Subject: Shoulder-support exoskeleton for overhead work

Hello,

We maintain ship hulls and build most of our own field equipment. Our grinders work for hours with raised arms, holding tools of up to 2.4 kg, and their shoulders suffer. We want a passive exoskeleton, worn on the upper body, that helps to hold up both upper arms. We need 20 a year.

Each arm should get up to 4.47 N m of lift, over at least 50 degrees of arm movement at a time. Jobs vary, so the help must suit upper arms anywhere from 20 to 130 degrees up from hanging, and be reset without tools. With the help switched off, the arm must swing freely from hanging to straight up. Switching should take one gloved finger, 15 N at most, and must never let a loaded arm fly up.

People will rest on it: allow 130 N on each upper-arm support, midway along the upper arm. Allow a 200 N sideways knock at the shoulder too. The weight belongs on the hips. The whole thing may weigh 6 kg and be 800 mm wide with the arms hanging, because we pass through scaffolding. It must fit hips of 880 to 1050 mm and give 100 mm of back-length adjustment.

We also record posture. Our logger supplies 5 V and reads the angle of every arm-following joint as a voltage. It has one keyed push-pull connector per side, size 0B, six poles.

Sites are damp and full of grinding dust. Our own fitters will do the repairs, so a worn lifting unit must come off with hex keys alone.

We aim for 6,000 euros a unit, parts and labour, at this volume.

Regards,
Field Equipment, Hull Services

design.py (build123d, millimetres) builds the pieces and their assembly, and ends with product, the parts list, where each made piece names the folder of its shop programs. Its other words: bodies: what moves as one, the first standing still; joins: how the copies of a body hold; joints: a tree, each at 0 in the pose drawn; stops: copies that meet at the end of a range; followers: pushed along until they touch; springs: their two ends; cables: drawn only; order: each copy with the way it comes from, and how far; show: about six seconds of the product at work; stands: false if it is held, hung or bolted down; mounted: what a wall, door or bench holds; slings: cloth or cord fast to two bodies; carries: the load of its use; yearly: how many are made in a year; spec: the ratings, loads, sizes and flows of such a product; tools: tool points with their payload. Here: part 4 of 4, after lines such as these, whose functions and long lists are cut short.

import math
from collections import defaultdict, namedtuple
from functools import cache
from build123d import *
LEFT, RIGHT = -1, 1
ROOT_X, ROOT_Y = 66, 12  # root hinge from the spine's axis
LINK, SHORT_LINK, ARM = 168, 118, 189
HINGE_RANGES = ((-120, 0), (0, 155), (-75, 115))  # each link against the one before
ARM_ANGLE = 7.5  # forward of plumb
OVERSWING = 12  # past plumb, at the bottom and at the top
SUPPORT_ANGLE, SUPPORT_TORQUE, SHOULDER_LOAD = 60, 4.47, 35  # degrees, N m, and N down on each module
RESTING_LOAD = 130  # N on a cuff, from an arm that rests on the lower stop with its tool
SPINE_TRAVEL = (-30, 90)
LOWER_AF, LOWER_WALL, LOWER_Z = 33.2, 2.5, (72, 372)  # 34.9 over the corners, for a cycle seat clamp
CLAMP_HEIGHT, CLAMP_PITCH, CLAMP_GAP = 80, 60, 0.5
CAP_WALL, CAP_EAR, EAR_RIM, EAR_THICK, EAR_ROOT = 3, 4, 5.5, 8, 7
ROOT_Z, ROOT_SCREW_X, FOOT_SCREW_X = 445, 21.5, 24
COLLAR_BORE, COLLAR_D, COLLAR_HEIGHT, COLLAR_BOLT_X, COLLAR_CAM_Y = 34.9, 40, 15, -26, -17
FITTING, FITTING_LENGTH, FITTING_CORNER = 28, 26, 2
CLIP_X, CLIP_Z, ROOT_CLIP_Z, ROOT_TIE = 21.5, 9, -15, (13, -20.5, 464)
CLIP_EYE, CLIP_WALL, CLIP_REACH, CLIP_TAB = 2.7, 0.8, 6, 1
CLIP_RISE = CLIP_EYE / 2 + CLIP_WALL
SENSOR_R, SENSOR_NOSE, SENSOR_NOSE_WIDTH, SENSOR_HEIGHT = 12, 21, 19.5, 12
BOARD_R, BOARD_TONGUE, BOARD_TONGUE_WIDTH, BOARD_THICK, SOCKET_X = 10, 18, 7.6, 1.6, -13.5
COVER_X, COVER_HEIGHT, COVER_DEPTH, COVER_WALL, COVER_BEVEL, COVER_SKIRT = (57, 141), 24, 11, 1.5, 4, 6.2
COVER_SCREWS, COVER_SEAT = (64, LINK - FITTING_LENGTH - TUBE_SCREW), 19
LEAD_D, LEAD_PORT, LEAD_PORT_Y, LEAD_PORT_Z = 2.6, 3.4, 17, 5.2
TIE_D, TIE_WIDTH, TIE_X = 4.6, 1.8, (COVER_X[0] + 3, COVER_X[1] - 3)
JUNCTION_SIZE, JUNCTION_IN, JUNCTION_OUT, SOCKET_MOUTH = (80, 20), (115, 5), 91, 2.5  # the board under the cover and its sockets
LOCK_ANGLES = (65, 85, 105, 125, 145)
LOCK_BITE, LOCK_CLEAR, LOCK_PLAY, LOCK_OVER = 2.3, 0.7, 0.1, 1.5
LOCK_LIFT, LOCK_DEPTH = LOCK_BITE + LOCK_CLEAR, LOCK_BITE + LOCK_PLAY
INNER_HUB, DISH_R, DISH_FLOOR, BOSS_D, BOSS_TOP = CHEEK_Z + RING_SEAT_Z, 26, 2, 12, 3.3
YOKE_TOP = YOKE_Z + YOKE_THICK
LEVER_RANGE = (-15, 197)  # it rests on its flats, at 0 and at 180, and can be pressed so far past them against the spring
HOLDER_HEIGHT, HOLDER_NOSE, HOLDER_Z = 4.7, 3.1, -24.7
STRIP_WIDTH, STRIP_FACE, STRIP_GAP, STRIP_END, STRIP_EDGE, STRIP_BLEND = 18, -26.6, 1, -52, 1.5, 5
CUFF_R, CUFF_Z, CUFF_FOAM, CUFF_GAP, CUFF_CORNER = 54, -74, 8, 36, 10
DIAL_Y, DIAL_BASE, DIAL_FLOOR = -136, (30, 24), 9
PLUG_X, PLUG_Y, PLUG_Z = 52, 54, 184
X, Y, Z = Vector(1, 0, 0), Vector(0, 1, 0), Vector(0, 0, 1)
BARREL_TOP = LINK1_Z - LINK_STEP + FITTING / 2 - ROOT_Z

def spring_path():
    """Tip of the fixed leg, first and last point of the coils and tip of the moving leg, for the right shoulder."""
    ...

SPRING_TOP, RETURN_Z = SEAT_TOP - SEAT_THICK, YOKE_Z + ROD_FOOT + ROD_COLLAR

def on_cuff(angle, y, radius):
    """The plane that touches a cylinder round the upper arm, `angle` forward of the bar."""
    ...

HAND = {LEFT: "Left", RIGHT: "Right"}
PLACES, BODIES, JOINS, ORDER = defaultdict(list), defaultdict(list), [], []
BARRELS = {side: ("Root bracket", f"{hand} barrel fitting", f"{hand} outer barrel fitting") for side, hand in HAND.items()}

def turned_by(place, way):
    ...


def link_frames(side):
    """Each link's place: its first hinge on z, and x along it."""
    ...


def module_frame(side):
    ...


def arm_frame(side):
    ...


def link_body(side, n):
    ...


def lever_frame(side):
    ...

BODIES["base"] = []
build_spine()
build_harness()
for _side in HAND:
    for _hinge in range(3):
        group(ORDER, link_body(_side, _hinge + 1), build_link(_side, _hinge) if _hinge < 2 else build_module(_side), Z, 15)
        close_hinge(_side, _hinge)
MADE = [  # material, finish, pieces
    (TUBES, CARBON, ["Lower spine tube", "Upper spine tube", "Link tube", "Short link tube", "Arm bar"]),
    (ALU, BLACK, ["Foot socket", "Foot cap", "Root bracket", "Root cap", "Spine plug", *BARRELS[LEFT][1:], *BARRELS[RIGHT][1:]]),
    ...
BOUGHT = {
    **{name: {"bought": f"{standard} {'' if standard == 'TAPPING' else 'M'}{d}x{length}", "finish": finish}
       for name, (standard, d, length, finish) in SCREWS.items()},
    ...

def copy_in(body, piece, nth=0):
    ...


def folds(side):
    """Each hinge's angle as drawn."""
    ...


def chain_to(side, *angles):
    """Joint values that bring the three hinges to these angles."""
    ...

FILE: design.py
JOINTS = [{"name": "collar lever", "type": "hinge", "on": "base", "moves": "collar lever", "at": [COLLAR_BOLT_X, COLLAR_CAM_Y, LOWER_Z[1]], "axis": -Z,
           "range": [0, 90], "holds_by": ["Collar lever-1", "Spine collar-1"]},
          {"name": "spine", "type": "slide", "on": "base", "moves": "spine", "at": [0, 0, LOWER_Z[1]], "axis": Z, "range": SPINE_TRAVEL,
           "comes_out": True, "after": {"collar lever": 90},
           "holds_by": ["Upper spine tube-1", "Lower spine tube-1"]}]  # the collar squeezes the slit end of the lower tube
STOPS, FOLLOWERS, SPRINGS = [{"joint": "spine", "at": SPINE_TRAVEL[0], "between": ["Root cap-1", "Spine collar-1"]}], [], []
RAISED = LOCK_ANGLES[-1] - ARM_ANGLE  # A4 at the highest pocket
CLEAR_OF_WEARER = ((None, 0, 0), (-90, None, -45), (-90, 60, None))
for _side, _hand in ((s, h.lower()) for s, h in HAND.items()):
    _module, _outer, _link3 = module_frame(_side), arm_frame(_side), link_body(_side, 3)
    for _n, (_frame, _fold) in enumerate(zip(link_frames(_side), folds(_side))):
        _name, _ends = f"{_hand} A{_n + 1}", [end - _fold for end in HINGE_RANGES[_n]]
        JOINTS.append({"name": _name, "type": "hinge", "on": link_body(_side, _n), "moves": link_body(_side, _n + 1), "at": _frame.position,
                       "axis": Z * _side, "range": _ends, "after": chain_to(_side, *CLEAR_OF_WEARER[_n]), "holds_by": "hand"})
        _barrel = copy_in(link_body(_side, _n), BARRELS[_side][_n])
        STOPS += [{"joint": _name, "at": end, "between": [copy_in(link_body(_side, _n + 1), "Pin fitting"), _barrel]} for end in _ends]
    _axis, _ends = turned_by(_module, Z * _side), [-OVERSWING - ARM_ANGLE, 180 + OVERSWING - ARM_ANGLE]
    _lever, _seat = copy_in(f"{_hand} lever", "Mode lever"), copy_in(f"{_hand} arm", "Cam seat")
    JOINTS += [{"name": f"{_hand} A4", "type": "hinge", "on": _link3, "moves": f"{_hand} arm", "at": _module.position, "axis": _axis,
                "range": _ends, "holds_by": "hand"},
               {"name": f"{_hand} disk", "type": "hinge", "on": _link3, "moves": f"{_hand} disk", "at": _module.position, "axis": _axis,
                "range": [-SUPPORT_ANGLE, 0]},
               {"name": f"{_hand} rod", "type": "turn-slide", "on": f"{_hand} arm", "moves": f"{_hand} rod", "at": _module.position,
                "axis": turned_by(_module, Z), "range": {"slide": [-LOCK_LIFT - LOCK_PLAY, LOCK_OVER]}, "holds_by": [_lever, _seat]},
               {"name": f"{_hand} lock", "type": "slide", "on": f"{_hand} arm", "moves": f"{_hand} lock", "at": _module.position,
                "axis": turned_by(_module, Z), "range": [-LOCK_LIFT - LOCK_PLAY, LOCK_OVER]},
               # The pins drop only where the disk has pockets; elsewhere they wait on its face, and the rod goes on through the yoke
               {"name": f"{_hand} lever", "type": "hinge", "on": f"{_hand} rod", "moves": f"{_hand} lever", "at": lever_frame(_side).position,
                "axis": turned_by(lever_frame(_side), -Y), "range": LEVER_RANGE, "after": {f"{_hand} A4": RAISED}, "holds_by": [_lever, _seat]}]
    STOPS += [{"joint": f"{_hand} A4", "at": end, "between": [copy_in(f"{_hand} arm", "Tip block"), copy_in(_link3, "Module flange")]} for end in _ends]
    STOPS += [{"joint": f"{_hand} disk", "at": end, "between": [f"{HAND[_side]} spring disk-1", copy_in(_link3, "Stop buffer", nth)]}
              for nth, end in enumerate((0, -SUPPORT_ANGLE))]
    FOLLOWERS += [{"joint": f"{_hand} rod.slide", "between": [_lever, _seat], "toward": -1},
                  {"joint": f"{_hand} lock", "between": [copy_in(f"{_hand} lock", "Lock yoke"), copy_in(f"{_hand} rod", "Lift washer")], "toward": -1}]
    _tail, _tip = ((_module * Pos(p.X, _side * p.Y, p.Z)).position for p in spring_path()[::3])
    SPRINGS += [{"copy": f"{HAND[_side]} torsion spring-1", "from": [_link3, _tail], "to": [f"{_hand} disk", _tip]},
                *({"copy": copy_in(f"{_hand} {body}", spring), "from": [f"{_hand} {body}", (_outer * Pos(0, 0, z)).position],
                   "to": [f"{_hand} arm", (_outer * Pos(0, 0, SPRING_TOP)).position]}
                  for spring, body, z in (("Return spring", "rod", RETURN_Z), ("Pawl spring", "lock", YOKE_TOP)))]


def leads(side):
    """One side's leads, from the shoulder inward."""
    def link(n, x, out, z, *way):
        frame = link_frames(side)[n - 1]
        return [link_body(side, n), (frame * Pos(x, -side * out, z)).position, turned_by(frame, (way[0], -side * way[1], way[2]))]

    def back(x, y, z, *way):
        return ["spine", Vector(side * x, y, z), Vector(side * way[0], *way[1:])]

    def port(n, x, z):
        return link(n, x, LEAD_PORT_Y, z, -1, 0, 0)

    def into_cover(n, z):
        return [port(n, x, z) for x in (COVER_X[1] + 3, TIE_X[1], JUNCTION_IN[0] + SOCKET_MOUTH)]

    def from_cover(n):
        return [port(n, JUNCTION_OUT - SOCKET_MOUTH, 0), *(port(n, x, -LEAD_PORT_Z) for x in (COVER_SCREWS[0] + 4, TIE_X[0], COVER_X[0] - 3))]

    def clip(n, x, out):
        return [link(n, CLIP_X + x * CLIP_REACH, out * (FITTING / 2 + CLIP_RISE), CLIP_Z + z, 0, 0, 1) for z in (-3, 5)]

    root_clip = [back(ROOT_SCREW_X + CLIP_REACH, -CLAMP_GAP - CAP_EAR - CLIP_RISE, ROOT_Z + ROOT_CLIP_Z + z, 0, 0, -1) for z in (4, -4)]
    socket, rise = SOCKET_X - SOCKET_MOUTH, BOARD_THICK + LEAD_PORT / 2
    low, root_low = rise - SENSOR_HEIGHT - FITTING / 2, ROOT_Z + BARREL_TOP - FITTING - SENSOR_HEIGHT + rise
    down = [back(39, -4, 385, 0.1, 0.1, -1), back(44, 16, 325, 0, 0.4, -1), back(42, 44, 262, 0.1, 0.3, -1),
            back(PLUG_X, PLUG_Y, PLUG_Z + 38, 0.15, 0, -1)]
    ways = [[link(3, SHORT_LINK + socket, HOLDER_Z + rise, 0, -1, 0, 0), link(3, SHORT_LINK - SENSOR_NOSE + 1, HOLDER_Z + rise, 0, -1, 0, 0),
             *(link(3, SHORT_LINK - x, HOLDER_Z + LEAD_D / 2 + 0.05, 0, -1, 0, 0) for x in (DISH_R + 3, -STRIP_END)),
             link(3, 46, -19.5, -1, -1, 0.15, -0.1), link(3, 26, -16.5, -4, -1, 0, 0), *clip(3, -1, -1), link(3, 14, 2, 50, 0.1, 1, 0),
             link(2, LINK + 12, 22, 46, -0.2, 0, -1), link(2, LINK - 4, 19, 13, -1, -0.1, -0.9), *into_cover(2, LEAD_PORT_Z)],
            [*from_cover(2), *clip(2, 1, 1), link(2, 6, 0, 34, -1, -0.6, 0),
             link(1, LINK - 6, 20, 38, 0, 0, -1), link(1, LINK - 9, 19, 15, -0.5, 0, -1), *into_cover(1, LEAD_PORT_Z)],
            *([link(n, LINK + socket, 0, low, -1, 0, 0), link(n, LINK - 22, 0, low, -1, 0, 0), link(n, LINK - 32, 10, low - 1, 0, 1, 0),
               link(n, LINK - 22, 20, low - 1, 1, 0, 0), link(n, LINK - 12.5, 19, -14.5, 0, 0, 1), *into_cover(n, -LEAD_PORT_Z)] for n in (2, 1)),
            [*from_cover(1), link(1, 24, 18, 0, -1, 0.1, 0.6), back(53, -8, 496, -0.3, 0, 1), back(35, -14, 510, -1, -0.3, 0),
             *(back(*ROOT_TIE[:2], ROOT_TIE[2] + z, 0, 0, -1) for z in (6, -2)), *root_clip, *down],
            [back(ROOT_X + socket, ROOT_Y, root_low, -1, 0, 0), back(ROOT_X - 22, ROOT_Y, root_low, -1, 0, 0), back(35.5, 3, root_low - 6, 0, -1, -1), down[0]]]
    return [{"d": LEAD_D, "finish": "black rubber", "through": way} for way in ways]


def both(chain=None, **values):
    """The same move on the left and on the right."""
    move = {f"{hand.lower()} {joint}": value for hand in HAND.values() for joint, value in values.items()}
    return move | (chain_to(LEFT, *chain) | chain_to(RIGHT, *chain) if chain else {})


product = {
    "name": "Passive shoulder-support exoskeleton",
    "yearly": 20,
    "pieces": {name: {"folder": name.lower().replace(" ", "_"), "material": material, "finish": finish}
               for material, finish, names in MADE for name in names} | BOUGHT,
    "bodies": BODIES,
    "joins": JOINS,
    "joints": JOINTS,
    "stops": STOPS,
    "followers": FOLLOWERS,
    "springs": SPRINGS,
    "slings": [[f"{hand} side strap-1", "spine", "base"] for hand in HAND.values()],
    # No motor, brake, battery or stop button: free mode switches the support off. The only rail is 5 V, 40 mA a side, from a
    # current-limited laboratory logger that is no part of the robot, through the plug at the belt. Each side's main lead carries
    # 5 V, ground and four analogue angle signals. It begins at A4's sensor; A3's and A2's plug into it on the junction boards of
    # links 2 and 1, and A1's joins it beside the spine. The splice there and the small plugs at the boards aren't drawn
    "cables": [lead for side in HAND for lead in leads(side)],
    "order": ORDER,
    "show": [{"move": both((-52, 118, 12), A4=RAISED), "seconds": 1.5},
             {"move": both(lever=180), "seconds": 0.7},
             {"move": both(A4=RAISED - SUPPORT_ANGLE, disk=-SUPPORT_ANGLE), "seconds": 1},
             {"move": both((-25, 85, -40), A4=RAISED, disk=0), "seconds": 1.2},
             {"move": both(lever=0), "seconds": 0.6},
             {"move": both(A1=0, A2=0, A3=0, A4=0), "seconds": 1.5}],
    # The springs bear about a quarter of the shoulder's torque with this tool in the hand; the wearer bears the rest
    "tools": [{"on": f"{hand} cuff shell-1", "at": (arm_frame(side) * Pos(0, -ARM, 0)).position, "payload_kg": 2.4} for side, hand in HAND.items()],
    "stands": False,
    "mounted": ["Base holder-1"],  # it is worn: the belt holds this on the hips, and the shoulder straps hold the spine upright
    "carries": [{"on": [copy_in(link_body(side, 3), "Drum")], "newtons": SHOULDER_LOAD} for side in HAND],
    "spec": {"grams": 4800, "volts": 5,
             "loads": [*({"joint": f"{hand.lower()} disk", "newton_metres": SUPPORT_TORQUE} for hand in HAND.values()),
                       *({"on": f"{hand} cuff shell-1", "newtons": RESTING_LOAD, "way": turned_by(arm_frame(side), X * -side),
                          "at": (arm_frame(side) * on_cuff(-90 * side, DIAL_Y, CUFF_R).location).position} for side, hand in HAND.items())]},
}
